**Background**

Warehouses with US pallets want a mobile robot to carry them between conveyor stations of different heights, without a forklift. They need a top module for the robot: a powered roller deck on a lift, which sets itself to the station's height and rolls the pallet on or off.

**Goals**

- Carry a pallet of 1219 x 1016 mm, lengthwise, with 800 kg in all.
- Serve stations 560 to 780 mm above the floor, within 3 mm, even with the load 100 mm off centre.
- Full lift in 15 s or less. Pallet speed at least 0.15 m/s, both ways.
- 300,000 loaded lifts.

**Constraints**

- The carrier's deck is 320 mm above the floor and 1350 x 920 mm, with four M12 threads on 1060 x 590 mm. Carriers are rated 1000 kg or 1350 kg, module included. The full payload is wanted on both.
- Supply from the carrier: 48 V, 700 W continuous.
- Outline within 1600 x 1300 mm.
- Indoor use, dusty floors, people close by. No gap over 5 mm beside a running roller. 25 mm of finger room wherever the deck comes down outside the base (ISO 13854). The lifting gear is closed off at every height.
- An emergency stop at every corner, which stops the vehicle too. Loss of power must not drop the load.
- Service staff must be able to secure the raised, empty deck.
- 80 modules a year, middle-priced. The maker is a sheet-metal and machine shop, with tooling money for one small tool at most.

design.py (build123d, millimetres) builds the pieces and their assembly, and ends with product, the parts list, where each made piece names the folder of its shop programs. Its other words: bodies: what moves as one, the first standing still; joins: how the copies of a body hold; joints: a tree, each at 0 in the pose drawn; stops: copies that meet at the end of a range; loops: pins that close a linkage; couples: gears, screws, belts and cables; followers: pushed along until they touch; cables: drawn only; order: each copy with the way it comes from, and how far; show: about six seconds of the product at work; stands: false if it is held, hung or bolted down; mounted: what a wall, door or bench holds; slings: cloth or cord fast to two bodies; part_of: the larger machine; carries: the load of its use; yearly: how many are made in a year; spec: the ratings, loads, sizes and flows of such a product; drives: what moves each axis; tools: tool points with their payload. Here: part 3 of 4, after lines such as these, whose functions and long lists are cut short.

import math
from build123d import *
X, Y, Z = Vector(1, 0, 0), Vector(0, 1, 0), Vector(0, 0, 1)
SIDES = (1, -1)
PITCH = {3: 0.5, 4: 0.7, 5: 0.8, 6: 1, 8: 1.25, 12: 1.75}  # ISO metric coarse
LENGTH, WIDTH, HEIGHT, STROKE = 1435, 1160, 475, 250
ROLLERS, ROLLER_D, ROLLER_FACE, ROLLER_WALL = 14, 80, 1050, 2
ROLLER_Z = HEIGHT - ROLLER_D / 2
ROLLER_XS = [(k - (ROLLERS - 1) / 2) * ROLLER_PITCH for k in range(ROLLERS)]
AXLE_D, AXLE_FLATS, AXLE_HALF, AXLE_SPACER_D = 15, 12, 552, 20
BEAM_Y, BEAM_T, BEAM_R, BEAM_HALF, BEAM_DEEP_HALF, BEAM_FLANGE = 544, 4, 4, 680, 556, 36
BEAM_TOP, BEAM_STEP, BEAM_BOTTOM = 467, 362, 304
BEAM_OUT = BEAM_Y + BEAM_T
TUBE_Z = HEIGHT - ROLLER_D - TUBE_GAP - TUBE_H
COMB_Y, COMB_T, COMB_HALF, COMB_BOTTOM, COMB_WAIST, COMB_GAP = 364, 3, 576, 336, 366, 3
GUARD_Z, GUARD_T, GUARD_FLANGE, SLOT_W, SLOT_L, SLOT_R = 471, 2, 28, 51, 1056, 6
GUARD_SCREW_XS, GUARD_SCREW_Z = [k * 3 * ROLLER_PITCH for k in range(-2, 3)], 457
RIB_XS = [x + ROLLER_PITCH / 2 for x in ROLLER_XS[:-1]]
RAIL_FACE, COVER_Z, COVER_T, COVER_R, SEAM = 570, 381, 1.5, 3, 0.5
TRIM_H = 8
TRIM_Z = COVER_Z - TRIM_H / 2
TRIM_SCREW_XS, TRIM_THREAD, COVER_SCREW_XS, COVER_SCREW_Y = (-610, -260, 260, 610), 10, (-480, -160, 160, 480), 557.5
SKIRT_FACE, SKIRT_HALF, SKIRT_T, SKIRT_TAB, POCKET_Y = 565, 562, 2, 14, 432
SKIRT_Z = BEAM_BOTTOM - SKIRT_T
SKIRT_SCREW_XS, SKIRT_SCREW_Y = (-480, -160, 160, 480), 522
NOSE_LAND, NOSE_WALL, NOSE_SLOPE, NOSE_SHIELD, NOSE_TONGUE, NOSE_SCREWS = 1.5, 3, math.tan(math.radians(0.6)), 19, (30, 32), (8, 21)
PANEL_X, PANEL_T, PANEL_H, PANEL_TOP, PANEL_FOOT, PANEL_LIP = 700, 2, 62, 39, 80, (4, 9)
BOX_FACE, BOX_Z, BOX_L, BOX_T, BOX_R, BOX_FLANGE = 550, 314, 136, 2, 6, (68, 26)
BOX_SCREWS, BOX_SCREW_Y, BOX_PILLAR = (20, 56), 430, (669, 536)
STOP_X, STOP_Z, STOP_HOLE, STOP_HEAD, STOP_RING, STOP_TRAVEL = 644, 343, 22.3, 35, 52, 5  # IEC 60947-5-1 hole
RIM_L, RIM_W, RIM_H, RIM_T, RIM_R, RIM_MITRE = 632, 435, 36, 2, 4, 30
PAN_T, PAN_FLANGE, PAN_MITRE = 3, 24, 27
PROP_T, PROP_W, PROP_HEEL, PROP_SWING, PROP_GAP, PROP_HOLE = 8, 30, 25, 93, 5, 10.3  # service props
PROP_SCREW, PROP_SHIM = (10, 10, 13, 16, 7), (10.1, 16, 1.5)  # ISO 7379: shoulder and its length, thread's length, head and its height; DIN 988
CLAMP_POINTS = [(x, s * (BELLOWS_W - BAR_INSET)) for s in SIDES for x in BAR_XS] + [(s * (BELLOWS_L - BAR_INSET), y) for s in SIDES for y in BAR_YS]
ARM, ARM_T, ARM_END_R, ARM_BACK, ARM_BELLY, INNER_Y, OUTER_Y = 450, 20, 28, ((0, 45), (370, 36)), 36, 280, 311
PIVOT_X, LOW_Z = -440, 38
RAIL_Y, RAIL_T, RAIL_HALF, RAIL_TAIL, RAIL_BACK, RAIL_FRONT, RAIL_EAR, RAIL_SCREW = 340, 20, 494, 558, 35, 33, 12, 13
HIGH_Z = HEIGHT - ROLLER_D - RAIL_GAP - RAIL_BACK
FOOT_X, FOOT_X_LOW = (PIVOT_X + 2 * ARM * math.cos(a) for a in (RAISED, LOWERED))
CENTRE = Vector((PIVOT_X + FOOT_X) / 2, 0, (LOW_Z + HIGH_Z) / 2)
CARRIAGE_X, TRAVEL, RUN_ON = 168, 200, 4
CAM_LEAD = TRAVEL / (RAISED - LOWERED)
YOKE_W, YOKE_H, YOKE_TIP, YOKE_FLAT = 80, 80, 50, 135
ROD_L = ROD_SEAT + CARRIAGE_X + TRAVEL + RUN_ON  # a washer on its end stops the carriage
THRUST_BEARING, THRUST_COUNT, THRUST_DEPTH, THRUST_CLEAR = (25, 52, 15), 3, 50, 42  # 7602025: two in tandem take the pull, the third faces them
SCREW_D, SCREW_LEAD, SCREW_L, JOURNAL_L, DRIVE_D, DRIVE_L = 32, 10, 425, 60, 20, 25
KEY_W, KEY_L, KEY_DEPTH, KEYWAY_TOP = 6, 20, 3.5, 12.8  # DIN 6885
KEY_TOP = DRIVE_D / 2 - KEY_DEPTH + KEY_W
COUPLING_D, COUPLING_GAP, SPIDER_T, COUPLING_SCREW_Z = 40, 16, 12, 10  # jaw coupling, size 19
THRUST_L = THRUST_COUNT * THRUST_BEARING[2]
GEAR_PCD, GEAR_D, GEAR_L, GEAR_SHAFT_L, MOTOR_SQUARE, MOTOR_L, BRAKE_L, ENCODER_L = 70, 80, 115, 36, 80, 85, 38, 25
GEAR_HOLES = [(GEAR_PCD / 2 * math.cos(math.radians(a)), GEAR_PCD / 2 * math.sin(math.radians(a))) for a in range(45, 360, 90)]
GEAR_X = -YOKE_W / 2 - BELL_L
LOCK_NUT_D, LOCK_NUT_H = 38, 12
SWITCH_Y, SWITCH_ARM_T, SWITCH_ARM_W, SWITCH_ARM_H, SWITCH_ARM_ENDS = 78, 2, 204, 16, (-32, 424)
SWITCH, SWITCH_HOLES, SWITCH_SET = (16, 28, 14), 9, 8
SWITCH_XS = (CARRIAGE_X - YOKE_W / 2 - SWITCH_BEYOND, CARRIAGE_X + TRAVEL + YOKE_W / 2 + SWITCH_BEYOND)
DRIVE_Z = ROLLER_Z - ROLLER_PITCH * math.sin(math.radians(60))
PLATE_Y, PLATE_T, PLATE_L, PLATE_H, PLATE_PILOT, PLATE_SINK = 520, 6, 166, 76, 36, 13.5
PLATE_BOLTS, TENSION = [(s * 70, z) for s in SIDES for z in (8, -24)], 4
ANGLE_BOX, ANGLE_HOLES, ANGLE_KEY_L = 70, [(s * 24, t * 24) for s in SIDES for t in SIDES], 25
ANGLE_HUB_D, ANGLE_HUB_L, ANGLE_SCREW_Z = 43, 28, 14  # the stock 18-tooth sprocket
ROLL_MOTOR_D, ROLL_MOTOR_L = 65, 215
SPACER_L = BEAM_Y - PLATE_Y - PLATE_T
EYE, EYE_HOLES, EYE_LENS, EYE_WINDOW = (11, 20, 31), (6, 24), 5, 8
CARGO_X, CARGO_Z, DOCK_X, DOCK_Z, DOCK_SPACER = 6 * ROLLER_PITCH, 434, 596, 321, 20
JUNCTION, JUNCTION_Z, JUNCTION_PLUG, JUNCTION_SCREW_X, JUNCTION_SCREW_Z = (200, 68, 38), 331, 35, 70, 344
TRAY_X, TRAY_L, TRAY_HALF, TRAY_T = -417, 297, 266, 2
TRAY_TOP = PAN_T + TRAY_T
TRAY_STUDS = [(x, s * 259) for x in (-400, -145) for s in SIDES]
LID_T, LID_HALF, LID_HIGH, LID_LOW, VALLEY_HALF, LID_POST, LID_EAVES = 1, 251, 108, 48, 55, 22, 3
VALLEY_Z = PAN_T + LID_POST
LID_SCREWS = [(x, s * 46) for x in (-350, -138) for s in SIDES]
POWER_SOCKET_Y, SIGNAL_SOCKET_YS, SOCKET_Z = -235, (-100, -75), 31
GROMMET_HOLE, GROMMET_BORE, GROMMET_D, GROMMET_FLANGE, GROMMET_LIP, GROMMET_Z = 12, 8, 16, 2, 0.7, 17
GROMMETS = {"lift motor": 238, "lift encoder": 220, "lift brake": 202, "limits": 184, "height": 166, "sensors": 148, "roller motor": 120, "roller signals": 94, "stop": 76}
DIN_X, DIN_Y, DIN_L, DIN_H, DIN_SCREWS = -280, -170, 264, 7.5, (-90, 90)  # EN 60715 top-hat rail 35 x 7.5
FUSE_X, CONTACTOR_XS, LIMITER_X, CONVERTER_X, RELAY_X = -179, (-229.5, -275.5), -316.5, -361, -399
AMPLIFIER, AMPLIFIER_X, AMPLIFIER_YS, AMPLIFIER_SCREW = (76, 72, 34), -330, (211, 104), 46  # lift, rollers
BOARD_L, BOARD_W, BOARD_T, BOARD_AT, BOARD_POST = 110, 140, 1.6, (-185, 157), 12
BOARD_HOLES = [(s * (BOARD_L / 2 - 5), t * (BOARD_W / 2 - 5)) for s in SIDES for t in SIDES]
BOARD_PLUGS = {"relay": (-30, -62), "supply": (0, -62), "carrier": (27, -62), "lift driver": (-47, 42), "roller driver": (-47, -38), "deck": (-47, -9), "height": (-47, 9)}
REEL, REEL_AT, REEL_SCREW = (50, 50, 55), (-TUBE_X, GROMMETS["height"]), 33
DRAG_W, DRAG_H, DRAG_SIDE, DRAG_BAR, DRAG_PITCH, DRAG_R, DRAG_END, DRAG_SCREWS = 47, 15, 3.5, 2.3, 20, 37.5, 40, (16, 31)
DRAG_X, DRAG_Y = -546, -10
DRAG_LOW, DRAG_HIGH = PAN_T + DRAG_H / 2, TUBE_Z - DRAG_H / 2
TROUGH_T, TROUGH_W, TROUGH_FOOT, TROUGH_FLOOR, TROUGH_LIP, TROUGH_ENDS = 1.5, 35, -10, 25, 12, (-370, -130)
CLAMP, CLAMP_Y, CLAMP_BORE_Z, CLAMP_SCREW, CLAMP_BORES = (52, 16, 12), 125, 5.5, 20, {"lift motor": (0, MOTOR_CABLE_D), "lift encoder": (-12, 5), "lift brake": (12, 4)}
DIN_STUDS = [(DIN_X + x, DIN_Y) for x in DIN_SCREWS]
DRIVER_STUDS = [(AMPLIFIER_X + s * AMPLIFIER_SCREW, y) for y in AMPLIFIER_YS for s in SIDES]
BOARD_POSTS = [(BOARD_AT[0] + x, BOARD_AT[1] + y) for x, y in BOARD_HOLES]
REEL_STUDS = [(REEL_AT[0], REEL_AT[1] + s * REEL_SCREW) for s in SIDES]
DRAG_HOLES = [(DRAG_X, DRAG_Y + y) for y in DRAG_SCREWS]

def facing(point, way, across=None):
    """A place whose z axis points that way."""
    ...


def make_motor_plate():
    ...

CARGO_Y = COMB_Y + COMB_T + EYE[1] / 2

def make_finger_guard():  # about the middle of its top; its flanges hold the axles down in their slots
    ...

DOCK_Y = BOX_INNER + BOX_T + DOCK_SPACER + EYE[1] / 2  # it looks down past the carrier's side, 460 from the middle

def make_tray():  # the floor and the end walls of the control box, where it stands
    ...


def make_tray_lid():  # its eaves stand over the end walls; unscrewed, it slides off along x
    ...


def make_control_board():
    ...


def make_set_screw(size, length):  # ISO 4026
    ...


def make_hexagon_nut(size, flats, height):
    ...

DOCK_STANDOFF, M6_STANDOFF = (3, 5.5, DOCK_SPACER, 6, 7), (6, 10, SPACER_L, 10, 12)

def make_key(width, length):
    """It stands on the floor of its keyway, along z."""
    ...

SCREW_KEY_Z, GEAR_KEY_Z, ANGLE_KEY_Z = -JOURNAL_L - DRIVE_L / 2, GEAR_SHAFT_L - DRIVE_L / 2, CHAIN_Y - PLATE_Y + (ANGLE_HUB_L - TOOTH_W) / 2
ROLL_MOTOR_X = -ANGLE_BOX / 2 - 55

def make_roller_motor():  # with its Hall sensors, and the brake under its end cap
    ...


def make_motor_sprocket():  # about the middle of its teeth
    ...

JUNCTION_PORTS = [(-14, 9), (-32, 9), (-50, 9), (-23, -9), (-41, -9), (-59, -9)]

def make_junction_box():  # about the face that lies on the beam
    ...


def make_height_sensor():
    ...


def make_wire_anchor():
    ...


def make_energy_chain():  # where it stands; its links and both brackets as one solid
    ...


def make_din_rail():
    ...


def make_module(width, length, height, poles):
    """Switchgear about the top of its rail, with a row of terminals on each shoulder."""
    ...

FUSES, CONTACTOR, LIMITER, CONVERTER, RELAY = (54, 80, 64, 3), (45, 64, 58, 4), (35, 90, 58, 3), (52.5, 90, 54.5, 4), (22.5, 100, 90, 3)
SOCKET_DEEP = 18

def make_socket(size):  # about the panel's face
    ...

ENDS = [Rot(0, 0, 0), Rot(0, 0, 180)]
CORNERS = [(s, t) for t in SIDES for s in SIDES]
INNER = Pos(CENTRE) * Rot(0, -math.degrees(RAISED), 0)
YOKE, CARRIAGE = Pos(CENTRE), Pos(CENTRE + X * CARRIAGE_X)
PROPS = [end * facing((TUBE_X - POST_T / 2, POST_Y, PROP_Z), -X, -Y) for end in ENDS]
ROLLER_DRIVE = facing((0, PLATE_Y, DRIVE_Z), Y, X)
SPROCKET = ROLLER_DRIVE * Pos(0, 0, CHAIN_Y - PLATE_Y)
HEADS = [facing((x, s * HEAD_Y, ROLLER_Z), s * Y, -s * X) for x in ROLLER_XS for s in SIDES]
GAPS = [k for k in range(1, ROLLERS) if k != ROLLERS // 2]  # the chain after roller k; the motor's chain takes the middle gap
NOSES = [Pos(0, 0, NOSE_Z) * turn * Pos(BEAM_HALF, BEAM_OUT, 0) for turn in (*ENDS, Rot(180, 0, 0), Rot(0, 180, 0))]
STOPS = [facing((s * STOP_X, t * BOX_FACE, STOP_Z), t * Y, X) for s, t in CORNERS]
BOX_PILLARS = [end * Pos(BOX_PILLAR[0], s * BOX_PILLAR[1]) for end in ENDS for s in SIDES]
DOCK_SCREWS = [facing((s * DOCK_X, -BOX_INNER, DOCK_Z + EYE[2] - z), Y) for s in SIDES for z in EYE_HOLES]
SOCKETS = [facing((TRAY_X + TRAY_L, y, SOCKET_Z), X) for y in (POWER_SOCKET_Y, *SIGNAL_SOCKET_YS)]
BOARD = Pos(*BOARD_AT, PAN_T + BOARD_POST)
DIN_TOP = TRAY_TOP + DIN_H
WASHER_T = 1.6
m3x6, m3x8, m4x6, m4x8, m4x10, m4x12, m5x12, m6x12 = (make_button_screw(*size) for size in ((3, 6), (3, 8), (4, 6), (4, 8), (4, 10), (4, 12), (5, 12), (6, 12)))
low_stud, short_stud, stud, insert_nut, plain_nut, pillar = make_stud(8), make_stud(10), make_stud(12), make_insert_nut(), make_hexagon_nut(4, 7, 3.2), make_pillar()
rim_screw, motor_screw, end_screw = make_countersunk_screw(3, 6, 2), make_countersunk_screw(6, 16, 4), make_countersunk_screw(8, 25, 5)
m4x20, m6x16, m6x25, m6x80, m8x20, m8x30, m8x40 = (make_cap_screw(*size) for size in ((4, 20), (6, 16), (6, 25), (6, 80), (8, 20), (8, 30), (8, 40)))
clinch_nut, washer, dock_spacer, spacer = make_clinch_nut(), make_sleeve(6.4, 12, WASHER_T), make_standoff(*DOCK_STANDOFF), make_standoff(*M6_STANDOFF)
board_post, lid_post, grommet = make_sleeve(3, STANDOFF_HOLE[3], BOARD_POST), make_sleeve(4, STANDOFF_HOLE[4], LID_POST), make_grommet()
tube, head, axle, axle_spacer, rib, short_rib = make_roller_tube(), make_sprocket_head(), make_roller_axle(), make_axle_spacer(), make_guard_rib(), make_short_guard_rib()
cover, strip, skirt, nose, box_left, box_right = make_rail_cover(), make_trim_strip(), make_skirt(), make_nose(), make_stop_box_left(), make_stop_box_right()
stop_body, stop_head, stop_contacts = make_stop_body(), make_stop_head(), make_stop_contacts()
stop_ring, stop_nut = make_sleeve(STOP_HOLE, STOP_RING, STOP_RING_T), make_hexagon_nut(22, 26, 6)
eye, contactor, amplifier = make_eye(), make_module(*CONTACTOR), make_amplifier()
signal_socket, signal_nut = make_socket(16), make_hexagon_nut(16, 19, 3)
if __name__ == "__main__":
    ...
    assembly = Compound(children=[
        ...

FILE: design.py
        ROLLER_DRIVE * facing((ROLL_MOTOR_X, 0, -ANGLE_BOX / 2), -X, Z) * make_roller_motor(),  # Roller motor-1
        ROLLER_DRIVE * make_motor_plate(),  # Motor plate-1
        *[ROLLER_DRIVE * Pos(x, y, PLATE_T) * motor_screw for x, y in ANGLE_HOLES],  # Motor screw
        ROLLER_DRIVE * Pos(DRIVE_D / 2 - KEY_DEPTH, 0, ANGLE_KEY_Z) * make_key(KEY_W, ANGLE_KEY_L),  # Sprocket key-1
        SPROCKET * make_motor_sprocket(),  # Motor sprocket-1
        SPROCKET * facing((KEY_TOP + 8, 0, ANGLE_SCREW_Z), X) * make_set_screw(6, 8),  # Set screw-1
        *[ROLLER_DRIVE * Pos(x, -z, PLATE_T) * spacer for x, z in PLATE_BOLTS],  # Motor spacer
        *[facing((x, BEAM_OUT, DRIVE_Z + z), Y) * washer for x, z in PLATE_BOLTS],  # Motor plate washer
        *[facing((x, BEAM_OUT + WASHER_T, DRIVE_Z + z), Y) * m6x16 for x, z in PLATE_BOLTS],  # Motor plate screw

        Pos(0, 0, GUARD_Z) * make_finger_guard(),  # Finger guard-1
        *[Pos(x, 0, GUARD_Z - GUARD_T) * rib for x in RIB_XS[1:-1]],  # Guard rib
        *[Pos(s * RIB_XS[-1], 0, GUARD_Z - GUARD_T) * short_rib for s in SIDES],  # Short guard rib
        *[end * facing((x, BEAM_OUT + GUARD_T, GUARD_SCREW_Z), Y) * m4x6 for end in ENDS for x in GUARD_SCREW_XS],  # Guard screw
        *[place * nose for place in NOSES],  # Nose
        *[place * facing((-x, NOSE_WALL - x * NOSE_SLOPE, 0), Y) * m4x8 for place in NOSES for x in NOSE_SCREWS],  # Nose screw
        *[end * Pos(0, BEAM_OUT, TRIM_Z) * strip for end in ENDS],  # Trim strip
        *[end * facing((x, BEAM_Y, TRIM_Z), -Y) * m4x12 for end in ENDS for x in TRIM_SCREW_XS],  # Trim screw
        *[end * Pos(0, RAIL_FACE, COVER_Z) * cover for end in ENDS],  # Rail cover
        *[end * Pos(x, COVER_SCREW_Y, COVER_Z + COVER_T) * clinch_nut for end in ENDS for x in COVER_SCREW_XS],  # Cover nut
        *[end * facing((x, COVER_SCREW_Y, COVER_Z - TRIM_H), -Z) * m4x12 for end in ENDS for x in COVER_SCREW_XS],  # Cover screw
        *[end * Pos(0, SKIRT_FACE, SKIRT_Z) * skirt for end in ENDS],  # Skirt
        *[end * facing((x, SKIRT_SCREW_Y, SKIRT_Z), -Z) * m4x6 for end in ENDS for x in SKIRT_SCREW_XS],  # Skirt screw
        *[end * Pos(PANEL_X, BOX_FACE, BOX_Z) * box_left for end in ENDS],  # Stop box left
        *[end * Pos(PANEL_X, -BOX_FACE, BOX_Z) * box_right for end in ENDS],  # Stop box right
        *[end * facing((PANEL_X - x, s * BOX_SCREW_Y, BEAM_STEP - BOX_T), -Z) * m4x8 for end in ENDS for s in SIDES for x in BOX_SCREWS],  # Box screw
        *[place * facing((0, 0, BEAM_STEP + PANEL_T), -Z) * short_stud for place in BOX_PILLARS],  # Panel stud
        *[place * Pos(0, 0, BOX_Z + BOX_T) * Rot(0, 0, 90) * pillar for place in BOX_PILLARS],  # Pillar
        *[place * facing((0, 0, BOX_Z), -Z) * m4x8 for place in BOX_PILLARS],  # Pillar screw
        *[place * stop_ring for place in STOPS],  # Stop label
        *[place * stop_body for place in STOPS],  # Stop button body
        *[place * stop_head for place in STOPS],  # Stop button head
        *[place * facing((0, 0, -BOX_T), -Z) * stop_nut for place in STOPS],  # Stop button nut
        *[place * stop_contacts for place in STOPS],  # Stop button contacts

        *[Pos(s * CARGO_X, -CARGO_Y, CARGO_Z) * eye for s in SIDES],  # Cargo sensor
        *[facing((s * CARGO_X, -COMB_Y, CARGO_Z + z), Y) * m3x8 for s in SIDES for z in EYE_HOLES],  # Cargo sensor screw
        *[facing((s * DOCK_X, -DOCK_Y, DOCK_Z + EYE[2]), -Z, X) * eye for s in SIDES],  # Docking sensor
        *[place * Pos(0, 0, -BOX_T - DOCK_SPACER) * dock_spacer for place in DOCK_SCREWS],  # Docking sensor spacer
        *[place * m3x8 for place in DOCK_SCREWS],  # Docking sensor screw
        ENDS[1] * Pos(0, BEAM_Y, JUNCTION_Z) * make_junction_box(),  # Junction box-1
        *[facing((s * JUNCTION_SCREW_X, -BEAM_OUT, JUNCTION_SCREW_Z), -Y) * m5x12 for s in SIDES],  # Junction box screw
        Pos(*REEL_AT, PAN_T) * make_height_sensor(),  # Height sensor-1
        *[Pos(x, y) * stud for x, y in REEL_STUDS],  # Height sensor stud
        *[Pos(x, y, PAN_T + 3) * insert_nut for x, y in REEL_STUDS],  # Height sensor nut
        facing((*REEL_AT, TUBE_Z), -Z) * make_wire_anchor(),  # Wire anchor-1
        Pos(0, 0, 0) * make_energy_chain(),  # Energy chain-1
        *[Pos(x, y) * stud for x, y in DRAG_HOLES],  # Energy chain stud
        *[Pos(x, y, PAN_T + DRAG_BAR) * insert_nut for x, y in DRAG_HOLES],  # Energy chain nut
        *[facing((x, y, TUBE_Z - DRAG_BAR), -Z) * m4x8 for x, y in DRAG_HOLES],  # Energy chain screw

        Pos(0, 0, 0) * make_tray(),  # Tray-1
        Pos(0, 0, 0) * make_tray_lid(),  # Tray lid-1
        *[Pos(x, y, PAN_T) * lid_post for x, y in LID_SCREWS],  # Lid standoff
        *[Pos(x, y, VALLEY_Z + LID_T) * m4x8 for x, y in LID_SCREWS],  # Lid screw
        *[facing((TRAY_X, y, GROMMET_Z), -X) * grommet for y in GROMMETS.values()],  # Grommet
        *[Pos(x, y) * stud for x, y in TRAY_STUDS],  # Tray stud
        *[Pos(x, y, TRAY_TOP) * insert_nut for x, y in TRAY_STUDS],  # Tray nut
        Pos(DIN_X, DIN_Y, TRAY_TOP) * make_din_rail(),  # DIN rail-1
        *[Pos(x, y, PAN_T) * low_stud for x, y in DIN_STUDS],  # DIN rail stud
        *[Pos(x, y, TRAY_TOP + 1) * plain_nut for x, y in DIN_STUDS],  # DIN rail nut
        Pos(FUSE_X, DIN_Y, DIN_TOP) * make_module(*FUSES),  # Fuse holder-1
        *[Pos(x, DIN_Y, DIN_TOP) * contactor for x in CONTACTOR_XS],  # Contactor
        Pos(LIMITER_X, DIN_Y, DIN_TOP) * make_module(*LIMITER),  # Inrush limiter-1
        Pos(CONVERTER_X, DIN_Y, DIN_TOP) * make_module(*CONVERTER),  # Converter-1
        Pos(RELAY_X, DIN_Y, DIN_TOP) * make_module(*RELAY),  # Safety relay-1
        *[Pos(AMPLIFIER_X, y, TRAY_TOP) * amplifier for y in AMPLIFIER_YS],  # Motor driver
        *[Pos(x, y, PAN_T) * stud for x, y in DRIVER_STUDS],  # Driver stud
        *[Pos(x, y, TRAY_TOP + 3) * insert_nut for x, y in DRIVER_STUDS],  # Driver nut
        *[Pos(x, y, PAN_T) * board_post for x, y in BOARD_POSTS],  # Standoff
        BOARD * make_control_board(),  # Control board-1
        *[BOARD * Pos(x, y, BOARD_T) * m3x6 for x, y in BOARD_HOLES],  # Board screw
        SOCKETS[0] * make_socket(20),  # Power socket-1
        SOCKETS[0] * facing((0, 0, -TRAY_T), -Z) * make_hexagon_nut(20, 24, 3),  # Power socket nut-1
        *[place * signal_socket for place in SOCKETS[1:]],  # Signal socket
        *[place * facing((0, 0, -TRAY_T), -Z) * signal_nut for place in SOCKETS[1:]],  # Signal socket nut
    ])


def copies(name, *numbers):
    return [f"{name}-{k}" for k in numbers]


def first(name, count):
    return copies(name, *range(1, count + 1))


def both(name, k):
    """The k-th pair of copies."""
    return copies(name, 2 * k - 1, 2 * k)

def made(name, material, finish, **more):
    return {name: {"folder": name.lower().replace(" ", "_"), "material": material, "finish": finish, **more}}


def standard(size, *names, **more):
    return {name: {"bought": size, **more} for name in names}


def unit(name, sold_as, material, finish, grams, *threads):
    return {name: {"bought": sold_as, "material": material, "finish": finish, "grams": grams, **({"threads": list(threads)} if threads else {})}}


def thread(size, start, end, male=False, pitch=None):
    return {"male": male, "d": size, "pitch": pitch or PITCH[size], "from": list(start), "to": list(end)}


def standoff_threads(size, flats, length, stud, depth):
    return thread(size, (0, 0, 0), (0, 0, -stud), True), thread(size, (0, 0, length), (0, 0, length - depth))


def put(names, way=None, travel=40):
    names = [names] if isinstance(names, str) else names
    return {"put": names, "from": list(way), "travel": travel} if way else {"put": names}


def group(name, *steps):
    return {"group": name, "steps": list(steps)}


def hinge(name, on, moves, at, axis):
    return {"name": name, "type": "hinge", "on": on, "moves": moves, "at": list(at), "axis": list(axis)}


def slot(track, runner, at, along):
    return {"type": "slot", "between": [track, runner], "at": list(at), "axis": list(Y), "along": list(along)}


# The 42CrMo4 bar is bought quenched and tempered, with 750 MPa of yield: at full load the pins see 150
S235, DC01, CRMO, BRIGHT = "mild steel S235", "steel DC01", "alloy steel 42CrMo4", "free-cutting steel 11SMnPb30"
C45, SHAFTING, S355, BRONZE = "steel C45", "hardened shaft steel", "structural steel S355", "phosphor bronze"
PROFILE, AL6061, AL7075 = "aluminium 6063-T6", "aluminium 6061-T6", "aluminium 7075-T6"
BLACK, GREY, ZINC, OXIDE = "black paint", "#969696 paint", "zinc steel", "blackened steel"
LIFT_UNIT = "brushless servo motor 48 V 400 W 3000 rpm, with planetary gear head 30:1, 24 V brake of 2 N m and encoder"
ROLLER_UNIT = "brushless motor 48 V 250 W 3000 rpm, with right-angle gear head 72:1, Hall sensors and 24 V brake of 0.5 N m"
SCREW_UNIT = "ball screw 32 x 10, thread 425 long, with flanged nut of 47.1 kN and load-bearing safety nut"
STOP_UNIT = "emergency stop button 22 mm, 35 mm head, twist release, 2 NC"
THRUST_UNIT = "ball screw support bearing 7602025 2RS, 25 x 52 x 15, 44 kN static"
BUSH_UNIT, LINED = "flanged composite bush 30 x 34 x 26, flange 42", "mild steel strip with sintered bronze and PTFE lining"
EYE_THREADS = [thread(3, (0, -EYE[1] / 2, z), (0, EYE[1] / 2, z)) for z in EYE_HOLES]

pieces = {
    **made("Base pan", S235, BLACK), **made("Foot pad", S235, BLACK), **made("Stop post", S235, BLACK), **made("Rim half", DC01, BLACK),
    **made("Side clamp bar", PROFILE, "aluminium"), **made("End clamp bar", PROFILE, "aluminium"),
    **made("Service prop", S355, ZINC), **made("Base rail", S355, BLACK), **made("Deck rail", S355, BLACK), **made("Scissor arm", C45, BLACK), **made("Cable trough", DC01, ZINC),
    **made("Inner spacer", BRIGHT, OXIDE), **made("Outer spacer", BRIGHT, OXIDE), **made("End washer", S355, ZINC),
    **made("Inner shaft", CRMO, OXIDE), **made("Outer shaft", CRMO, OXIDE), **made("Arm spacer", BRONZE, "bronze"),
    **made("Yoke", AL7075, "aluminium"), **made("Carriage", AL7075, "aluminium"), **made("Trunnion pin", CRMO, "steel"),
    **made("Guide rod", SHAFTING, "steel"), **made("Bell housing", AL6061, "aluminium"), **made("Lifting boss", S235, BLACK),
    **made("Switch arm", S235, ZINC), **made("Side beam", S235, BLACK), **made("Cross tube", S355, BLACK), **made("Comb", S235, BLACK),
    **made("Apron", S235, BLACK), **made("End panel", DC01, BLACK), **made("Roller tube", S235, ZINC),
    **made("Sprocket head", S355, ZINC), **made("Roller axle", BRIGHT, "steel"), **made("Axle spacer", BRIGHT, ZINC),
    **made("Motor plate", S235, ZINC), **made("Finger guard", DC01, GREY), **made("Guard rib", S235, GREY), **made("Short guard rib", S235, GREY),
    **made("Nose", "PA6-GF30", "black plastic"), **made("Trim strip", PROFILE, "aluminium"), **made("Rail cover", DC01, BLACK),
    **made("Skirt", DC01, BLACK), **made("Stop box left", DC01, BLACK), **made("Stop box right", DC01, BLACK), **made("Tray", S235, ZINC),
    **made("Tray lid", DC01, ZINC), **made("Pillar", BRIGHT, ZINC),
    **made("Control board", "FR4", "green plastic"),

    # Every screw and pillar goes in with medium-strength threadlocker
    **standard("ISO7380 M3x6", "Board screw"),
    **standard("ISO7380 M3x8", "Limit switch screw", "Cargo sensor screw", "Docking sensor screw"),
    **standard("ISO7380 M4x6", "Guard screw"),
    **standard("ISO7380 M4x6", "Skirt screw", finish=OXIDE),
    **standard("ISO7380 M4x8", "Nose screw", "Lid screw", "Energy chain screw"),
    **standard("ISO7380 M4x8", "Box screw", "Pillar screw", finish=OXIDE),
    **standard("ISO7380 M4x10", "Bar screw"),
    **standard("ISO7380 M4x12", "Trim screw", "Cover screw"),
    **standard("ISO7380 M5x12", "Junction box screw"),
    **standard("ISO7380 M6x12", "Switch arm screw", "Trough screw"),
    **standard("ISO4762 M4x20", "Cable clamp screw"),
    **standard("ISO4762 M6x25", "Bell screw"),
    **standard("ISO4762 M6x16", "Motor plate screw"),
    **standard("ISO4762 M6x80", "Gearbox screw"),
    **standard("ISO4762 M8x20", "Base rail screw"),
    **standard("ISO4762 M8x40", "Deck rail screw"),
    **standard("ISO4762 M8x30", "Nut screw"),
    **standard("ISO10642 M3x6", "Rim screw", finish=OXIDE),
    **standard("ISO10642 M6x16", "Motor screw"),
    **standard("ISO10642 M8x25", "End screw"),
    **standard("ISO4026 M5x6", "Coupling screw"),
    **standard("ISO4026 M6x8", "Set screw"),
    **standard("ISO7089 M6", "Motor plate washer"),
    **standard("CLINCH M4", "Panel nut", "Cover nut", "Apron nut"),
    **standard("STUD M4x8", "DIN rail stud"),
    **standard("STUD M4x10", "Panel stud"),
    **standard("STUD M4x12", "Tray stud", "Driver stud", "Height sensor stud", "Energy chain stud"),
    **standard("STANDOFF M3x12", "Standoff"),
    **standard("STANDOFF M4x22", "Lid standoff"),
    **standard("ISO4032 M4", "DIN rail nut"),
    **standard("ISO10511 M4", "Tray nut", "Driver nut", "Height sensor nut", "Energy chain nut"),
    **standard("BEARING 6202", "Roller bearing inner ring", "Roller bearing outer ring"),

    **unit("Bellows", "lift table bellows of PVC-coated polyester, sewn to size, with a zip along one corner for replacing it in place", "fabric", "#1c1c1e plastic", 3200),
    **unit("Rail bush", BUSH_UNIT, LINED, "tin-plated steel", 46),
    **unit("Arm bush", BUSH_UNIT, LINED, "tin-plated steel", 46),
    **unit("Rod bush", "wrapped composite bush 20 x 23 x 25", LINED, "tin-plated steel", 19),
    **unit("Pivot ring", "needle bearing inner ring IR 25 x 30 x 26.5", "bearing steel 100Cr6", "steel", 45),
    **unit("Track roller", "track roller bearing NUTR 25, 25 x 52 x 25, sealed", "bearing steel 100Cr6", "steel", 280),
    **unit("Cam roller", "track roller bearing NUTR 30, 30 x 62 x 29, sealed", "bearing steel 100Cr6", "steel", 465),
    **unit("Circlip", "shaft circlip DIN 471 30 x 1.5, groove 28.6 x 1.6", "spring steel", "blackened spring steel", 3.2),
    **unit("Prop screw", "shoulder screw 10 x 10, M8, ISO 7379, 12.9", "alloy steel 12.9", OXIDE, 20, thread(8, (0, 0, 0), (0, 0, -PROP_SCREW[2]), True)),
    **unit("Prop shim", "shim ring DIN 988 10 x 16 x 1.5", "steel", "steel", 1.4),
    **unit("Ball screw", SCREW_UNIT, "steel", "steel", 2800, thread(25, (0, 0, -JOURNAL_L), (0, 0, 1 - THRUST_L), True, 1.5)),
    **unit("Ball nut", SCREW_UNIT, "steel", "steel", 950),
    **unit("Safety nut", SCREW_UNIT, "steel", "steel", 310),
    **unit("Thrust bearing inner ring", THRUST_UNIT, "bearing steel 100Cr6", "steel", 42),
    **unit("Thrust bearing outer ring", THRUST_UNIT, "bearing steel 100Cr6", "steel", 88),
    **unit("Lock nut", "precision lock nut ZM 25, M25 x 1.5, with locking pegs, 211 kN", "steel", "steel", 55, thread(25, (0, 0, 0), (0, 0, LOCK_NUT_H), pitch=1.5)),
    **unit("Coupling hub", "jaw coupling hub, size 19, bore 20, keyway 6", "steel", "steel", 210,
           thread(5, (COUPLING_D / 2, 0, COUPLING_SCREW_Z), (KEYWAY_TOP, 0, COUPLING_SCREW_Z))),
    **unit("Coupling spider", "jaw coupling spider, size 19, 72 Shore D, 26 N m, 52 N m peak", "TPU", "light grey plastic", 7),
    **unit("Coupling key", "parallel key DIN 6885, form A, 6 x 6 x 20", C45, "bright steel", 5),
    **unit("Sprocket key", "parallel key DIN 6885, form A, 6 x 6 x 25", C45, "bright steel", 7),
    **unit("Lift gearbox", LIFT_UNIT, "steel", "steel", 2400, *[thread(6, (x, y, 0), (x, y, -15)) for x, y in GEAR_HOLES]),
    **unit("Lift gearbox shaft", LIFT_UNIT, "steel", "steel", 250),
    **unit("Lift motor", LIFT_UNIT, "aluminium", BLACK, 2000),
    **unit("Lift brake", LIFT_UNIT, "steel", "dark grey paint", 700),
    **unit("Lift encoder", LIFT_UNIT, "aluminium", "red paint", 140),
    **unit("Roller gearbox", ROLLER_UNIT, "aluminium", "aluminium", 2300, *[thread(6, (x, y, 0), (x, y, -13)) for x, y in ANGLE_HOLES]),
    **unit("Roller gearbox shaft", ROLLER_UNIT, "steel", "steel", 150),
    **unit("Roller motor", ROLLER_UNIT, "aluminium", BLACK, 1900),
    **unit("Motor sprocket", "sprocket 06B-1, 18 teeth, hub 43 x 28, bore 20, keyway 6", C45, "steel", 280,
           thread(6, (ANGLE_HUB_D / 2, 0, ANGLE_SCREW_Z), (KEYWAY_TOP, 0, ANGLE_SCREW_Z))),
    **unit("Roller chain", "roller chain 06B-1, simplex, 38 pitches", "steel", "grey steel", 148),
    **unit("Motor chain", "roller chain 06B-1, simplex, 48 pitches", "steel", "grey steel", 187),
    **unit("Stop label", "yellow backing ring for a 22 mm emergency stop", "PC", "#f2c200 plastic", 3),
    **unit("Stop button body", STOP_UNIT, "PA6", "black plastic", 14, thread(22, (0, 0, -13), (0, 0, -0.5), True, 1.5)),
    **unit("Stop button head", STOP_UNIT, "PA6", "#f04a3c plastic", 14),
    **unit("Stop button nut", STOP_UNIT, "PA6", "grey plastic", 4, thread(22, (0, 0, 0), (0, 0, 6), pitch=1.5)),
    **unit("Stop button contacts", STOP_UNIT, "PA6", "grey plastic", 28),
    **unit("Limit switch", "inductive proximity switch 24 V, PNP, NC, 8 mm on all metals", "PBT-GF30", "blue plastic", 25,
           *[thread(3, (0, s * SWITCH_HOLES, 0), (0, s * SWITCH_HOLES, -8)) for s in SIDES]),
    **unit("Cargo sensor", "photoelectric sensor 24 V, PNP, with background suppression", "ABS", "blue plastic", 20, *EYE_THREADS),
    **unit("Docking sensor", "retro-reflective sensor 24 V, PNP, 3 m", "ABS", "blue plastic", 20, *EYE_THREADS),
    **unit("Junction box", "passive safety junction box, 12 x M12, two stop channels in series, 24 V 4 A", "PBT-GF30", "grey plastic", 420,
           *[thread(5, *[(s * JUNCTION_SCREW_X, y, JUNCTION_SCREW_Z - JUNCTION_Z) for y in (0, -10)]) for s in SIDES]),
    **unit("Height sensor", "draw-wire sensor 500 mm, absolute, 24 V, 0-10 V", "aluminium", "aluminium", 260),
    **unit("Wire anchor", "draw-wire end fitting M4", "steel", "steel", 5, thread(4, (0, 0, 0), (0, 0, -6), True)),
    **unit("Cable clamp", "cable clamp for three cables of 4 to 8 mm", "PP", "black plastic", 12),
    **unit("Energy chain", "energy chain, 40 x 10 inside, pitch 20, radius 38, 21 links, with end brackets", "PA6", "black plastic", 130),
    "Grommet": {"bought": "push-in rubber grommet for a 12 mm hole, 12 x 8, 2 mm panel", "material": "rubber", "finish": "black rubber", "grams": 1, "flexible": True},
    **unit("DIN rail", "top-hat rail EN 60715 35 x 7.5, 264 long", "steel", ZINC, 86),
    **unit("Fuse holder", "fuse holder 10 x 38, 2 poles and link, with fuses 20 A and 3 A", "PA6", "light grey plastic", 170),
    **unit("Contactor", "contactor 60 V DC 32 A, coil 24 V 3 W, with mirror contact", "PA6", "grey plastic", 230),
    **unit("Inrush limiter", "inrush current limiter 48 V DC 20 A, resistor with bypass relay, for top-hat rail", "PC", "grey plastic", 120),
    **unit("Converter", "DC-DC converter 48 V to 24 V 2.5 A 60 W, for top-hat rail", "PC", "dark grey plastic", 200),
    **unit("Safety relay", "two-channel safety relay 24 V 2 W, 3 NO 6 A, with reset and feedback loop", "PA6", "yellow plastic", 180),
    **unit("Motor driver", "brushless servo driver 48 V 15 A, 30 A peak, CAN, with limit inputs", "aluminium", "black paint", 260),
    **unit("Docking sensor spacer", "hexagon spacer M3 x 20 with a 6 mm stud", "brass", "brass", 4, *standoff_threads(*DOCK_STANDOFF)),
    **unit("Motor spacer", "hexagon spacer M6 x 18 with a 10 mm stud", "steel", ZINC, 11, *standoff_threads(*M6_STANDOFF)),
    **unit("Switch arm spacer", "hexagon spacer M6 x 18 with a 10 mm stud", "steel", ZINC, 11, *standoff_threads(*M6_STANDOFF)),
    **unit("Power socket", "circular power connector M20, 2 poles and earth, keyed, panel, 60 V 30 A", "brass", "nickel", 45, thread(20, (0, 0, 0), (0, 0, -SOCKET_DEEP), True, 1.5)),
    **unit("Power socket nut", "panel nut M20 x 1.5", "brass", "nickel", 5, thread(20, (0, 0, 0), (0, 0, 3), pitch=1.5)),
    **unit("Signal socket", "keyed panel connector M12, 12 poles, 30 V 1.5 A, with an M16 thread", "brass", "nickel", 25, thread(16, (0, 0, 0), (0, 0, -SOCKET_DEEP), True, 1.5)),
    **unit("Signal socket nut", "panel nut M16 x 1.5", "brass", "nickel", 3, thread(16, (0, 0, 0), (0, 0, 3), pitch=1.5)),
}

EACH_ROLLER = range(1, ROLLERS + 1)
LIFT_CASE = ["Lift gearbox-1", "Lift motor-1", "Lift brake-1", "Lift encoder-1"]
ROLLER_CASE = ["Roller gearbox-1", "Roller motor-1"]
STOP_BOXES = ["Stop box left-1", "Stop box right-2", "Stop box right-1", "Stop box left-2"]  # corner by corner


def scissor_frame(k, side):
    return [*both("Scissor arm", k), *both("Arm bush", k), *first(f"{side} shaft", 2), *first(f"{side} spacer", 4), *both("Track roller", k), *both("Pivot ring", k),
            *first("End washer", 4 * k)[-4:], *first("End screw", 4 * k)[-4:]]


def several(**counts):
    return [copy for name, count in counts.items() for copy in first(name.replace("_", " "), count)]


bodies = {
    "base": ["Base pan-1"],
    "inner scissors": [*scissor_frame(1, "Inner"), *several(Cable_trough=1, Trough_screw=2)],
    "outer scissors": scissor_frame(2, "Outer"),
    "yoke": [*LIFT_CASE, *both("Trunnion pin", 1), *both("End washer", 5), *both("End screw", 5), *several(
        Yoke=1, Arm_spacer=2, Guide_rod=2, Thrust_bearing_outer_ring=THRUST_COUNT, Bell_housing=1, Bell_screw=4, Gearbox_screw=4, Switch_arm=1, Switch_arm_spacer=4,
        Switch_arm_screw=4, Limit_switch=2, Limit_switch_screw=4, Cable_clamp=1, Cable_clamp_screw=2)],
    "screw": several(Ball_screw=1, Thrust_bearing_inner_ring=THRUST_COUNT, Lock_nut=1, Coupling_key=2, Coupling_hub=2, Coupling_screw=2, Coupling_spider=1, Lift_gearbox_shaft=1),
    "carriage": [*both("Trunnion pin", 2), *several(Carriage=1, Cam_roller=4, Circlip=2, Rod_bush=4, Ball_nut=1, Safety_nut=1, Nut_screw=6)],
    **{f"service prop {k}": [f"Service prop-{k}"] for k in (1, 2)},
    # The bellows' collar and the energy chain's foot stay on the base, and the chains run round; all are listed with the deck
    "deck": ["Bellows-1", *ROLLER_CASE, *STOP_BOXES, *both("Rail bush", 2), *several(
        Side_clamp_bar=2, End_clamp_bar=2, Apron_nut=len(CLAMP_POINTS), Energy_chain=1, Energy_chain_screw=2, Panel_stud=4, Pillar=4, Pillar_screw=4, Docking_sensor_spacer=4,
        Side_beam=2, Lifting_boss=4, Cross_tube=2, Comb=2, Apron=1, End_panel=2, Panel_nut=8, Deck_rail=2, Deck_rail_screw=8, Bar_screw=len(CLAMP_POINTS),
        Roller_axle=ROLLERS, Roller_bearing_inner_ring=len(HEADS), Axle_spacer=len(HEADS), Roller_chain=len(GAPS), Motor_chain=1, Guard_rib=len(RIB_XS) - 2, Short_guard_rib=2,
        Motor_plate=1, Motor_screw=4, Motor_spacer=4, Motor_plate_washer=4, Motor_plate_screw=4, Finger_guard=1, Guard_screw=10, Nose=4, Nose_screw=8,
        Trim_strip=2, Trim_screw=8, Rail_cover=2, Cover_nut=8, Cover_screw=8, Skirt=2, Skirt_screw=8, Box_screw=8, Stop_label=4, Stop_button_body=4,
        Stop_button_nut=4, Stop_button_contacts=4, Cargo_sensor=2, Cargo_sensor_screw=4, Docking_sensor=2, Docking_sensor_screw=4, Junction_box=1,
        Junction_box_screw=2, Wire_anchor=1)],
    "motor sprocket": several(Roller_gearbox_shaft=1, Sprocket_key=1, Motor_sprocket=1, Set_screw=1),
    **{f"roller {k}": [f"Roller tube-{k}", *both("Sprocket head", k), *both("Roller bearing outer ring", k)] for k in EACH_ROLLER},
    **{f"stop button {k}": [f"Stop button head-{k}"] for k in range(1, 5)},
}

RIBS, MODULES = several(Guard_rib=len(RIB_XS) - 2, Short_guard_rib=2), several(Fuse_holder=1, Contactor=2, Inrush_limiter=1, Converter=1, Safety_relay=1)
STUDS = {"Base pan-1": several(Tray_stud=4, Height_sensor_stud=2, Energy_chain_stud=2), "Tray-1": several(DIN_rail_stud=2, Driver_stud=4, Standoff=4, Lid_standoff=4),
         "End panel-1": both("Panel stud", 1), "End panel-2": both("Panel stud", 2)}

joins = [
    *[[f"Foot pad-{k}", "Base pan-1", "weld"] for k in range(1, 5)],
    *[[f"Stop post-{k}", f"Foot pad-{k}", "weld"] for k in range(1, 5)],
    *[[tube, other, "weld"] for tube in first("Cross tube", 2) for other in several(Side_beam=2, Comb=2, Apron=1)],
    *[[panel, beam, "weld"] for panel in first("End panel", 2) for beam in first("Side beam", 2)],
    *[[boss, f"Side beam-{k}", "weld"] for k in (1, 2) for boss in both("Lifting boss", k)],
    *[[rib, "Finger guard-1", "weld"] for rib in RIBS],
    *[[head, f"Roller tube-{k}", "weld"] for k in EACH_ROLLER for head in both("Sprocket head", k)],
    *[[f"Roller bearing outer ring-{k}", f"Sprocket head-{k}", "press"] for k in range(1, len(HEADS) + 1)],
    *[[nut, f"{sheet}-{1 + k // 4}", "press"] for name, sheet in (("Panel nut", "End panel"), ("Cover nut", "Rail cover")) for k, nut in enumerate(first(name, 8))],
    *[[nut, "Apron-1", "press"] for nut in first("Apron nut", len(CLAMP_POINTS))],
    *[[stud, sheet, "press"] for sheet, studs in STUDS.items() for stud in studs],
    *[[bush, rail, "press"] for bush, rail in zip(first("Rail bush", 4), several(Base_rail=2, Deck_rail=2))],
    *[[f"Arm bush-{k}", f"Scissor arm-{k}", "press"] for k in range(1, 5)],
    *[[pin, beam, "press"] for k, beam in ((1, "Yoke-1"), (2, "Carriage-1")) for pin in both("Trunnion pin", k)],
    *[[rod, "Yoke-1", "press"] for rod in first("Guide rod", 2)],
    *[[bush, "Carriage-1", "press"] for bush in first("Rod bush", 4)],
    *[[f"Circlip-{k}", f"Trunnion pin-{k + 2}", "snap"] for k in (1, 2)],
    *[[grommet, "Tray-1", "snap"] for grommet in first("Grommet", len(GROMMETS))],
    *[[module, "DIN rail-1", "snap"] for module in MODULES],
]

joints = [
    {"name": "lift", "type": "slide", "on": "base", "moves": "deck", "at": [0, 0, HIGH_Z], "axis": list(Z), "range": [-STROKE, 0]},
    hinge("base pivot", "base", "inner scissors", (PIVOT_X, 0, LOW_Z), Y),
    hinge("centre pivot", "inner scissors", "outer scissors", CENTRE, Y),
    {**hinge("yoke pivot", "inner scissors", "yoke", CENTRE, Y), "range": [-17, 1]},
    {"name": "carriage", "type": "slide", "on": "yoke", "moves": "carriage", "at": list(CARRIAGE.position), "axis": list(X), "range": [0, TRAVEL]},
    hinge("screw", "yoke", "screw", CENTRE, X),
    *[{**hinge(f"service prop {k}", "base", f"service prop {k}", place.position, Plane(place).z_dir), "range": [0, PROP_SWING]} for k, place in enumerate(PROPS, 1)],
    hinge("conveyor", "deck", "motor sprocket", SPROCKET.position, Y),
    *[hinge(f"roller {k}", "deck", f"roller {k}", (x, 0, ROLLER_Z), Y) for k, x in zip(EACH_ROLLER, ROLLER_XS)],
    *[{"name": f"stop button {k}", "type": "slide", "on": "deck", "moves": f"stop button {k}", "at": list(place.position), "axis": [0, -t, 0], "range": [0, STOP_TRAVEL]}
      for k, (place, (s, t)) in enumerate(zip(STOPS, CORNERS), 1)],
]

loops = [
    {"between": ["deck", "outer scissors"], "at": [PIVOT_X, RAIL_Y, HIGH_Z], "axis": list(Y)},
    slot("base", "outer scissors", (FOOT_X, RAIL_Y, LOW_Z), X),
    slot("deck", "inner scissors", (FOOT_X, RAIL_Y, HIGH_Z), X),
]

stops = [{"joint": f"service prop {k}", "at": angle, "between": [f"Service prop-{k}", f"Foot pad-{pad}"]} for k, pad in ((1, 1), (2, 4)) for angle in (0, PROP_SWING)]

# Only weight closes the cams: the carriage lies on the outer arms, and the inner arms lie on the carriage
followers = [{"joint": "yoke pivot", "between": ["Cam roller-3", "Scissor arm-3"], "toward": 1}]


def chained(follower, driver, gap, chain):
    """Two rollers, by their heads on the side where that gap's chain runs."""
    return {"follows": f"roller {follower}", "drive": f"roller {driver}", "between": [f"Sprocket head-{2 * k - gap % 2}" for k in (follower, driver)], "belt": chain, "ratio": 1}


MIDDLE = ROLLERS // 2
couples = [
    {"follows": "carriage", "drive": "base pivot", "ratio": math.radians(CAM_LEAD), "between": ["Cam roller-1", "Scissor arm-1"]},
    {"follows": "screw", "drive": "carriage", "ratio": -360 / SCREW_LEAD, "between": ["Ball screw-1", "Ball nut-1"], "unit": True},
    *[{"follows": f"roller {k}", "drive": "conveyor", "between": [f"Sprocket head-{2 * k - 1}", "Motor sprocket-1"], "belt": "Motor chain-1"} for k in (MIDDLE, MIDDLE + 1)],
    *[chained(*((k, k + 1) if k < MIDDLE else (k + 1, k)), k, f"Roller chain-{GAPS.index(k) + 1}") for k in sorted(GAPS, key=lambda k: abs(k - MIDDLE))],
]


def from_both_sides(name, numbers=(1, 2), travel=40, way=Y):
    """The first half of those copies from +y, the others from -y."""
    half = len(numbers) // 2
    return [put(copies(name, *numbers[:half]), way, travel), put(copies(name, *numbers[half:]), -way, travel)]


def alternately(name, count, travel=40, way=Y):
    """Odd copies from +y, even ones from -y."""
    return [put(copies(name, *range(k, count + 1, 2)), way * s, travel) for k, s in zip((1, 2), SIDES)]


def arm_group(k):
    trough = [put("Cable trough-1", -Y), put(first("Trough screw", 2), -Y)] if k == 1 else []
    return group(f"arm {k}", put(f"Scissor arm-{k}"), put(f"Arm bush-{k}", -Y if k % 2 else Y), *trough)


def clamped_ends(*shafts):
    """The washers and screws on both ends of those cross shafts."""
    return [put(copies(name, *[2 * k - odd for k in shafts]), way) for name in ("End washer", "End screw") for odd, way in ((1, Y), (0, -Y))]


def roller_group(k):
    ends = list(zip((2 * k - 1, 2 * k), (Y, -Y)))
    bearings = [put([f"Roller bearing outer ring-{n}", f"Roller bearing inner ring-{n}"], way) for n, way in ends]
    return group(f"roller {k}", put(f"Roller tube-{k}"), *[put(f"Sprocket head-{n}", way) for n, way in ends],
                 *bearings, put(f"Roller axle-{k}", -Y, 2 * AXLE_HALF), *[put(f"Axle spacer-{n}", way) for n, way in ends])


def stop_box_group(k):
    out, sensor = Y * CORNERS[k - 1][1], k - 2
    docking = [group(f"docking sensor {sensor}", put(f"Docking sensor-{sensor}"), put(both("Docking sensor spacer", sensor), Y, 15)),
               put(f"@docking sensor {sensor}", Z, 60), put(both("Docking sensor screw", sensor), Y)] if sensor > 0 else []
    return group(f"stop box {k}", put(STOP_BOXES[k - 1]), put(f"Stop label-{k}", out), put([f"Stop button body-{k}", f"Stop button head-{k}"], out),
                 put(f"Stop button nut-{k}", -out, 20), put(f"Stop button contacts-{k}", -out, 15), *docking)


order = [
    put("Base pan-1"), put(first("Foot pad", 4), Z), put(first("Stop post", 4), Z), put(STUDS["Base pan-1"], -Z),
    *[put(f"{name}-{k}", way) for k, way in ((1, -X), (2, X)) for name in ("Prop shim", "Service prop", "Prop screw")],
    group("electrics", put("Tray-1"), put(STUDS["Tray-1"], -Z), put(first("Grommet", len(GROMMETS)), -X, 10),
          put(several(Power_socket=1, Signal_socket=2), X), put(several(Power_socket_nut=1, Signal_socket_nut=2), -X, 25),
          put("DIN rail-1", Z, 120), put(first("DIN rail nut", 2), Z), put(MODULES, Z, 120),
          put(first("Motor driver", 2), Z, 60), put(first("Driver nut", 4), Z), put("Control board-1", Z), put(first("Board screw", 4), Z)),
    put("@electrics", Z), put(first("Tray nut", 4), Z), put("Tray lid-1", Z, 120), put(first("Lid screw", 4), Z),
    put(["Height sensor-1", "Energy chain-1"], Z), put(first("Height sensor nut", 2), Z), put(first("Energy chain nut", 2), Z, 20),

    group("carriage", put("Carriage-1"), *from_both_sides("Trunnion pin", (3, 4), 80), *from_both_sides("Rod bush", (1, 2, 3, 4), way=X)),
    group("lift gearmotor", put([*LIFT_CASE, "Lift gearbox shaft-1"]), put("Coupling key-2", Z), put("Coupling hub-2", X), put("Coupling screw-2", Z, 15), put("Coupling spider-1", X),
          put("Bell housing-1", X, 100), put(first("Gearbox screw", 4), X, 100)),
    group("limit switches", put("Switch arm-1"), put(first("Limit switch", 2), -Z), put(first("Limit switch screw", 4), Z)),
    *[arm_group(k) for k in range(1, 5)],
    *[group(f"rail {k}", put(rail), put(f"Rail bush-{k}", -Y if k % 2 else Y)) for k, rail in enumerate(several(Base_rail=2, Deck_rail=2), 1)],
    group("scissors", put("Yoke-1"), *from_both_sides("Trunnion pin", (1, 2), 80), put(first("Guide rod", 2), X, 70), put("@carriage", X, ROD_L),
          put(both("End washer", 5), X), put(both("End screw", 5), X), put(["Ball screw-1", "Ball nut-1", "Safety nut-1"], X, 350), put(first("Nut screw", 6), X),
          *[put([f"Thrust bearing outer ring-{k}", f"Thrust bearing inner ring-{k}"], -X, 100) for k in range(1, THRUST_COUNT + 1)], put("Lock nut-1", -X, 60),
          put("Coupling key-1", Z), put("Coupling hub-1", -X), put("Coupling screw-1", Z, 15),
          put("@lift gearmotor", -X, 100), put(first("Bell screw", 4), -X, 40), put(first("Switch arm spacer", 4), Z), put("@limit switches", Z), put(first("Switch arm screw", 4), Z),
          put("Cable clamp-1", -X), put(first("Cable clamp screw", 2), -X),
          put("@arm 2", -Y, 100), put(first("Inner shaft", 2), Y, 100), put("@arm 1", Y, 150), *alternately("Arm spacer", 2), *alternately("Inner spacer", 4, 70),
          *from_both_sides("Cam roller", (1, 2), 70), *from_both_sides("Cam roller", (3, 4)), *alternately("Circlip", 2),
          put("@arm 4", -Y, 80), put(first("Outer shaft", 2), Y, 100), put("@arm 3", Y, 110), *alternately("Outer spacer", 4),
          *alternately("Track roller", 4), *alternately("Pivot ring", 4), put("@rail 1", Y), put("@rail 2", -Y), *clamped_ends(1, 2, 3)),
    put("@scissors", Z, 150), put(first("Base rail screw", 8), Z), put("@rail 3", Y), put("@rail 4", -Y), *clamped_ends(4),

    group("deck frame", put("Apron-1"), put(first("Apron nut", len(CLAMP_POINTS)), Z, 10), put(first("Cross tube", 2), Z), put(first("Comb", 2), -Z, 150), *from_both_sides("Side beam"),
          *from_both_sides("Lifting boss", range(1, 5)),
          *[step for k, way in ((1, X), (2, -X)) for step in (group(f"end panel {k}", put(f"End panel-{k}"), put(first("Panel nut", 4 * k)[-4:], Z, 10), put(STUDS[f"End panel-{k}"], Z, 15)),
                                                           put(f"@end panel {k}", way, 100))],
          put(first("Pillar", 4), -Z),
          put("Wire anchor-1", -Z), put(first("Cargo sensor", 2), -Y), put(first("Cargo sensor screw", 4), Y),
          put("Junction box-1", Y, 30), put(first("Junction box screw", 2), -Y),
          *from_both_sides("Trim strip"), *from_both_sides("Trim screw", range(1, 9), 15, -Y),
          # The frame lies on its back on the bench while the bellows' head is clamped to it
          put("Bellows-1", -Z, 80), put(several(Side_clamp_bar=2, End_clamp_bar=2), -Z, HEIGHT), put(first("Bar screw", len(CLAMP_POINTS)), -Z, HEIGHT)),
    put("@deck frame", Z, HEIGHT), put(first("Deck rail screw", 8), -Z, 60),  # from below, while the bellows' foot is held up
    {"put": first("Energy chain screw", 2), "path": [[0, 0, -25], [160, 0, 0], [0, 0, 200]]},  # through the frame, which has no rollers yet

    group("roller drive", put([*ROLLER_CASE, "Roller gearbox shaft-1"]), put("Motor plate-1", Y), put(first("Motor screw", 4), Y), put("Sprocket key-1", X),
          put("Motor sprocket-1", Y), put("Set screw-1", X, 15), put(first("Motor spacer", 4), Y)),
    {"put": ["@roller drive"], "path": [[0, -18, 0], [0, 0, 200]]},
    put(first("Motor plate washer", 4), Y), put(first("Motor plate screw", 4), Y),
    *[step for k in EACH_ROLLER for step in (roller_group(k), put(f"@roller {k}", Z, 100))],
    {"put": several(Motor_chain=1, Roller_chain=len(GAPS)), "in_place": "threaded"},  # each is closed with a joining link

    *[step for k in range(1, 5) for step in (stop_box_group(k), put(f"@stop box {k}", -Z, 80))], put(several(Box_screw=8, Pillar_screw=4), -Z),
    put(copies("Nose", 1, 3), X, 60), put(copies("Nose", 2, 4), -X, 60), put(copies("Nose screw", 1, 2, 7, 8), Y), put(copies("Nose screw", 3, 4, 5, 6), -Y),
    group("finger guard", put("Finger guard-1"), put(RIBS, -Z)), put("@finger guard", Z), *from_both_sides("Guard screw", range(1, 11)),
    *[step for k, way in ((1, Y), (2, -Y)) for step in (group(f"rail cover {k}", put(f"Rail cover-{k}"), put(first("Cover nut", 4 * k)[-4:], Z, 10)), put(f"@rail cover {k}", way))],
    put(first("Cover screw", 8), -Z), put(first("Skirt", 2), -Z, 100), put(first("Skirt screw", 8), -Z),
    *from_both_sides("Rim half", travel=RIM_W + 20), *from_both_sides("Rim screw", range(1, 11)), *from_both_sides("Rim screw", range(11, 15), way=X),
]


def laid(body, d, *corners):
    """Points of a cable that is fast to one body: straight runs, with a bend of 3.2 diameters' radius at each corner."""
    points = [Vector(corner) for corner in corners]
    ways = [(b - a).normalized() for a, b in zip(points, points[1:])]
    stations = [(points[0], ways[0])]
    for corner, before, after in zip(points[1:], ways, ways[1:]):
        reach = 3.2 * d * math.tan(math.radians(before.get_angle(after)) / 2)
        stations += [(corner - before * reach, before), (corner + after * reach, after)]
    return [[body, list(point), list(way)] for point, way in (*stations, (points[-1], ways[-1]))]


def cable(d, colour, *runs):
    """Each run is a body and its corners; between two runs the cable hangs free."""
    return {"d": d, "finish": f"{colour} rubber", "through": [station for body, *corners in runs for station in laid(body, d, *corners)]}


def terminal(x, module, side, z):
    return x, DIN_Y + side * module[1] / 2, z


def jumper(d, colour, start, end, y):
    return cable(d, colour, ("base", start, (start[0], y, start[2]), (end[0], y, end[2]), end))


def at_board(name, outward=0):
    """A plug at the control board's edge, or the point so far in front of it."""
    x, y = BOARD_PLUGS[name]
    way = Vector(math.copysign(1, x), 0) if abs(x) / BOARD_L > abs(y) / BOARD_W else Vector(0, math.copysign(1, y))
    return BOARD.position + Vector(x, y, BOARD_T + 3) + way * outward


def at_driver(k, side, y, outward=0):
    return AMPLIFIER_X + side * (AMPLIFIER[0] / 2 + 8 + outward), AMPLIFIER_YS[k] + y, GROMMET_Z


def leaving(k, name, offset=0):
    """The terminal of driver k that faces a grommet."""
    return at_driver(k, -1, GROMMETS[name] + offset - AMPLIFIER_YS[k])


def to_yoke(d, colour, start, lane, *on_yoke):
    """Out of the box, under the pivot shaft and loosely round it, up the trough, and in a free quarter turn to the yoke."""
    y, z = start[1], TROUGH_FLOOR + d / 2
    on_arm = [(INNER * Pos(x, side, z)).position for x, side in ((-ARM, y), (15 - ARM, y), (TROUGH_ENDS[0] - 15, lane), (TROUGH_ENDS[1], lane))]
    wrap = ["inner scissors", [PIVOT_X - (LOW_Z - GROMMET_Z + z) / 2, y, (LOW_Z + GROMMET_Z + z) / 2], list(Z)]
    return {"d": d, "finish": f"{colour} rubber",
            "through": [*laid("base", d, start, (PIVOT_X, y, GROMMET_Z)), wrap, *laid("inner scissors", d, *on_arm), *laid("yoke", d, *[CENTRE + Vector(p) for p in on_yoke])]}


def to_lift_motor(name, colour, lane, back):
    """Through the yoke's clamp, and along the motor to the plug that stands so far behind the gear head."""
    (z, d), x, plug_x = CLAMP_BORES[name], -YOKE_W / 2 - CLAMP_BORE_Z, GEAR_X - GEAR_L - back
    return to_yoke(d, colour, leaving(0, name), lane, (x, CLAMP_Y + 20, z), (x, 88, z), *[(plug_x + 45, 88, z)] * bool(z), (plug_x, 88, 0), (plug_x, 60, 0))


def at_junction(end, port, x=JUNCTION[0] / 2 + JUNCTION_PLUG):
    y, z = JUNCTION_PORTS[port]
    return end * x, -BEAM_Y - y, JUNCTION_Z + z


def to_deck(d, colour, lane, on_base, on_deck):
    """Through the energy chain, so far beside its middle."""
    x, y, r = DRAG_X + lane, DRAG_Y - DRAG_PITCH, DRAG_R - 0.5
    upright = [[body, [x, y - r, z], list(Z)] for body, z in (("base", DRAG_LOW + r), ("deck", DRAG_HIGH - r))]
    turn, start = Vector(x, on_base[-1][1], DRAG_LOW), (x, y, DRAG_HIGH)
    return {"d": d, "finish": f"{colour} rubber", "through": [*laid("base", d, *on_base, turn, (x, y, DRAG_LOW)), *upright, *laid("deck", d, start, (x, on_deck[0], DRAG_HIGH), *on_deck[1:])]}


SOCKET_X, CONTACT_X, SWITCH_LEAD_Z = TRAY_X + TRAY_L - SOCKET_DEEP, STOP_X - 19, YOKE_H / 2 + SPACER_L - 4
ROLL_PLUG_X, ROLL_MOTOR_Y = ROLL_MOTOR_X - ROLL_MOTOR_L + 30, PLATE_Y - ANGLE_BOX / 2

# Rails
#   48 V, 20 A: the carrier's battery > power socket > 20 A fuse > two contactors in series > inrush limiter > both drivers (2.5 mm2)
#   24 V, 2.5 A: 3 A fuse > converter > safety relay, and control board > drivers' logic and sensors; 1.6 A in all
#   24 V for the brakes, 0.7 A: control board > the safety relay's third contact > control board
#   5 V, 0.15 A: the control board's regulator
# Loads and inputs
#   lift motor, 7 A, limited to 10 A: lift driver, orange cable 4 x 1; its encoder: lift driver, green cable
#   roller motor, 6.5 A, 10 A peak: roller driver, orange cable 4 x 1; its Hall sensors: roller driver, green cable
#   lift brake, 0.45 A: board output Q1, by the driver's lead and its own cable; roller brake, 0.25 A: board output Q2, by the driver's lead and the green cable
#   limit switches: the lift driver's limit inputs, which block that direction whatever the board commands
#   height sensor: board input, its own lead; cargo and docking sensors: junction box, grey cable, board inputs. Commands: second signal socket, CAN
# Stop circuit, in yellow cables but for the relay's blue 24 V outputs, and none of it on the board
#   the four buttons, two channels in series > junction box > first signal socket > the carrier's stop input: a button stops the vehicle too
#   the carrier's two safe outputs > first signal socket > safety relay > both contactors and the brakes' rail
#   the carrier's reset output > first signal socket > the mirror contacts of both contactors > the relay's reset input: no restart by itself, nor with a welded contact
# Fixed runs are held by cable ties, which are left out
cables = [
    cable(7, "red", ("base", (SOCKET_X, POWER_SOCKET_Y, SOCKET_Z), (-170, POWER_SOCKET_Y, SOCKET_Z), terminal(-170, FUSES, -1, SOCKET_Z))),
    jumper(6, "red", terminal(-190, FUSES, 1, 20), terminal(-235, CONTACTOR, 1, 20), -108),
    jumper(6, "red", terminal(-225, CONTACTOR, -1, 20), terminal(-268, CONTACTOR, -1, 20), -226),
    jumper(6, "red", terminal(-265, CONTACTOR, 1, 20), terminal(-305, LIMITER, 1, 20), -104),
    cable(6, "red", ("base", terminal(-316, LIMITER, 1, 20), (-316, -90, 20), (-252, -30, 9), (-252, 191, 9), at_driver(0, 1, -20))),
    cable(6, "red", ("base", terminal(-327, LIMITER, 1, 20), (-327, -86, 20), (-262, -25, 9), (-262, 84, 9), at_driver(1, 1, -20))),
    jumper(4, "red", terminal(-163, FUSES, 1, 42), terminal(-345, CONVERTER, 1, 42), -106),
    jumper(3, "blue", terminal(-366, CONVERTER, -1, 20), terminal(-405, RELAY, -1, 20), -236),
    jumper(3, "blue", terminal(-392, RELAY, -1, 42), terminal(-290, CONTACTOR, -1, 42), -236),
    jumper(3, "blue", terminal(-262, CONTACTOR, -1, 42), terminal(-220, CONTACTOR, -1, 42), -218),
    jumper(3, "yellow", terminal(-405, RELAY, -1, 50), terminal(-240, CONTACTOR, -1, 50), -240),
    jumper(3, "yellow", terminal(-245, CONTACTOR, 1, 50), terminal(-285, CONTACTOR, 1, 50), -122),
    cable(4, "blue", ("base", terminal(-372, CONVERTER, 1, 20), (-372, -12, 20), at_board("supply", 100), at_board("supply"))),
    cable(5, "blue", ("base", terminal(-405, RELAY, 1, 21), (-405, 12, 21), at_board("relay", 75), at_board("relay"))),
    cable(5, "yellow", ("base", (SOCKET_X, SIGNAL_SOCKET_YS[0] - 3, SOCKET_Z), (-392, SIGNAL_SOCKET_YS[0] - 3, SOCKET_Z), terminal(-392, RELAY, 1, SOCKET_Z))),
    cable(5, "grey", ("base", (SOCKET_X, SIGNAL_SOCKET_YS[1], SOCKET_Z), (-146, SIGNAL_SOCKET_YS[1], SOCKET_Z), (-172, SIGNAL_SOCKET_YS[1], 19), (-172, 0, 19),
                      at_board("carrier", 50), at_board("carrier"))),
    cable(4, "grey", ("base", at_board("lift driver"), at_board("lift driver", 20), at_driver(0, 1, 10, 12), at_driver(0, 1, 10))),
    cable(4, "grey", ("base", at_board("roller driver"), at_board("roller driver", 20), at_driver(1, 1, 15, 12), at_driver(1, 1, 15))),
    cable(4, "black", ("base", at_board("height"), at_board("height", 40), (-400, REEL_AT[1], GROMMET_Z), (REEL_AT[0] + REEL[0], REEL_AT[1], GROMMET_Z))),

    to_lift_motor("lift motor", "orange", 262, MOTOR_L - 25),
    to_lift_motor("lift encoder", "green", 254, MOTOR_L + BRAKE_L + ENCODER_L / 2),
    to_lift_motor("lift brake", "black", 249, MOTOR_L + BRAKE_L / 2),
    *[to_yoke(3.5, "black", leaving(0, "limits", side * 1.8), 242.5 + side * 2, *[(u, v, SWITCH_LEAD_Z) for u, v in ((side * 3 - 62, 150), (side * 3 - 62, y), *jog, (x - SWITCH[0] / 2, SWITCH_Y))])
      for side, x, y, jog in ((1, SWITCH_XS[0], SWITCH_Y, ()), (-1, SWITCH_XS[1], 71, ((45, 71), (90, 55), (330, 55), (375, SWITCH_Y))))],

    {"d": 0.8, "finish": "steel", "through": [["base", [*REEL_AT, PAN_T + REEL[2] + 10], list(Z)], ["deck", [*REEL_AT, TUBE_Z - 12], list(Z)]]},  # the height sensor's wire

    to_deck(7, "grey", -16, (at_board("deck"), at_board("deck", 40), (-400, GROMMETS["sensors"], GROMMET_Z), (-455, GROMMETS["sensors"], GROMMET_Z), (-500, 118, 12)),
            (38, (-569, 55, DRAG_HIGH), (-569, 95, 375), (-569, 135, 375), (-614, 135, 375), (-614, -445, 370), (-613, -485, 346), (-613, -530, 346),
             at_junction(-1, 0, 400), at_junction(-1, 0))),
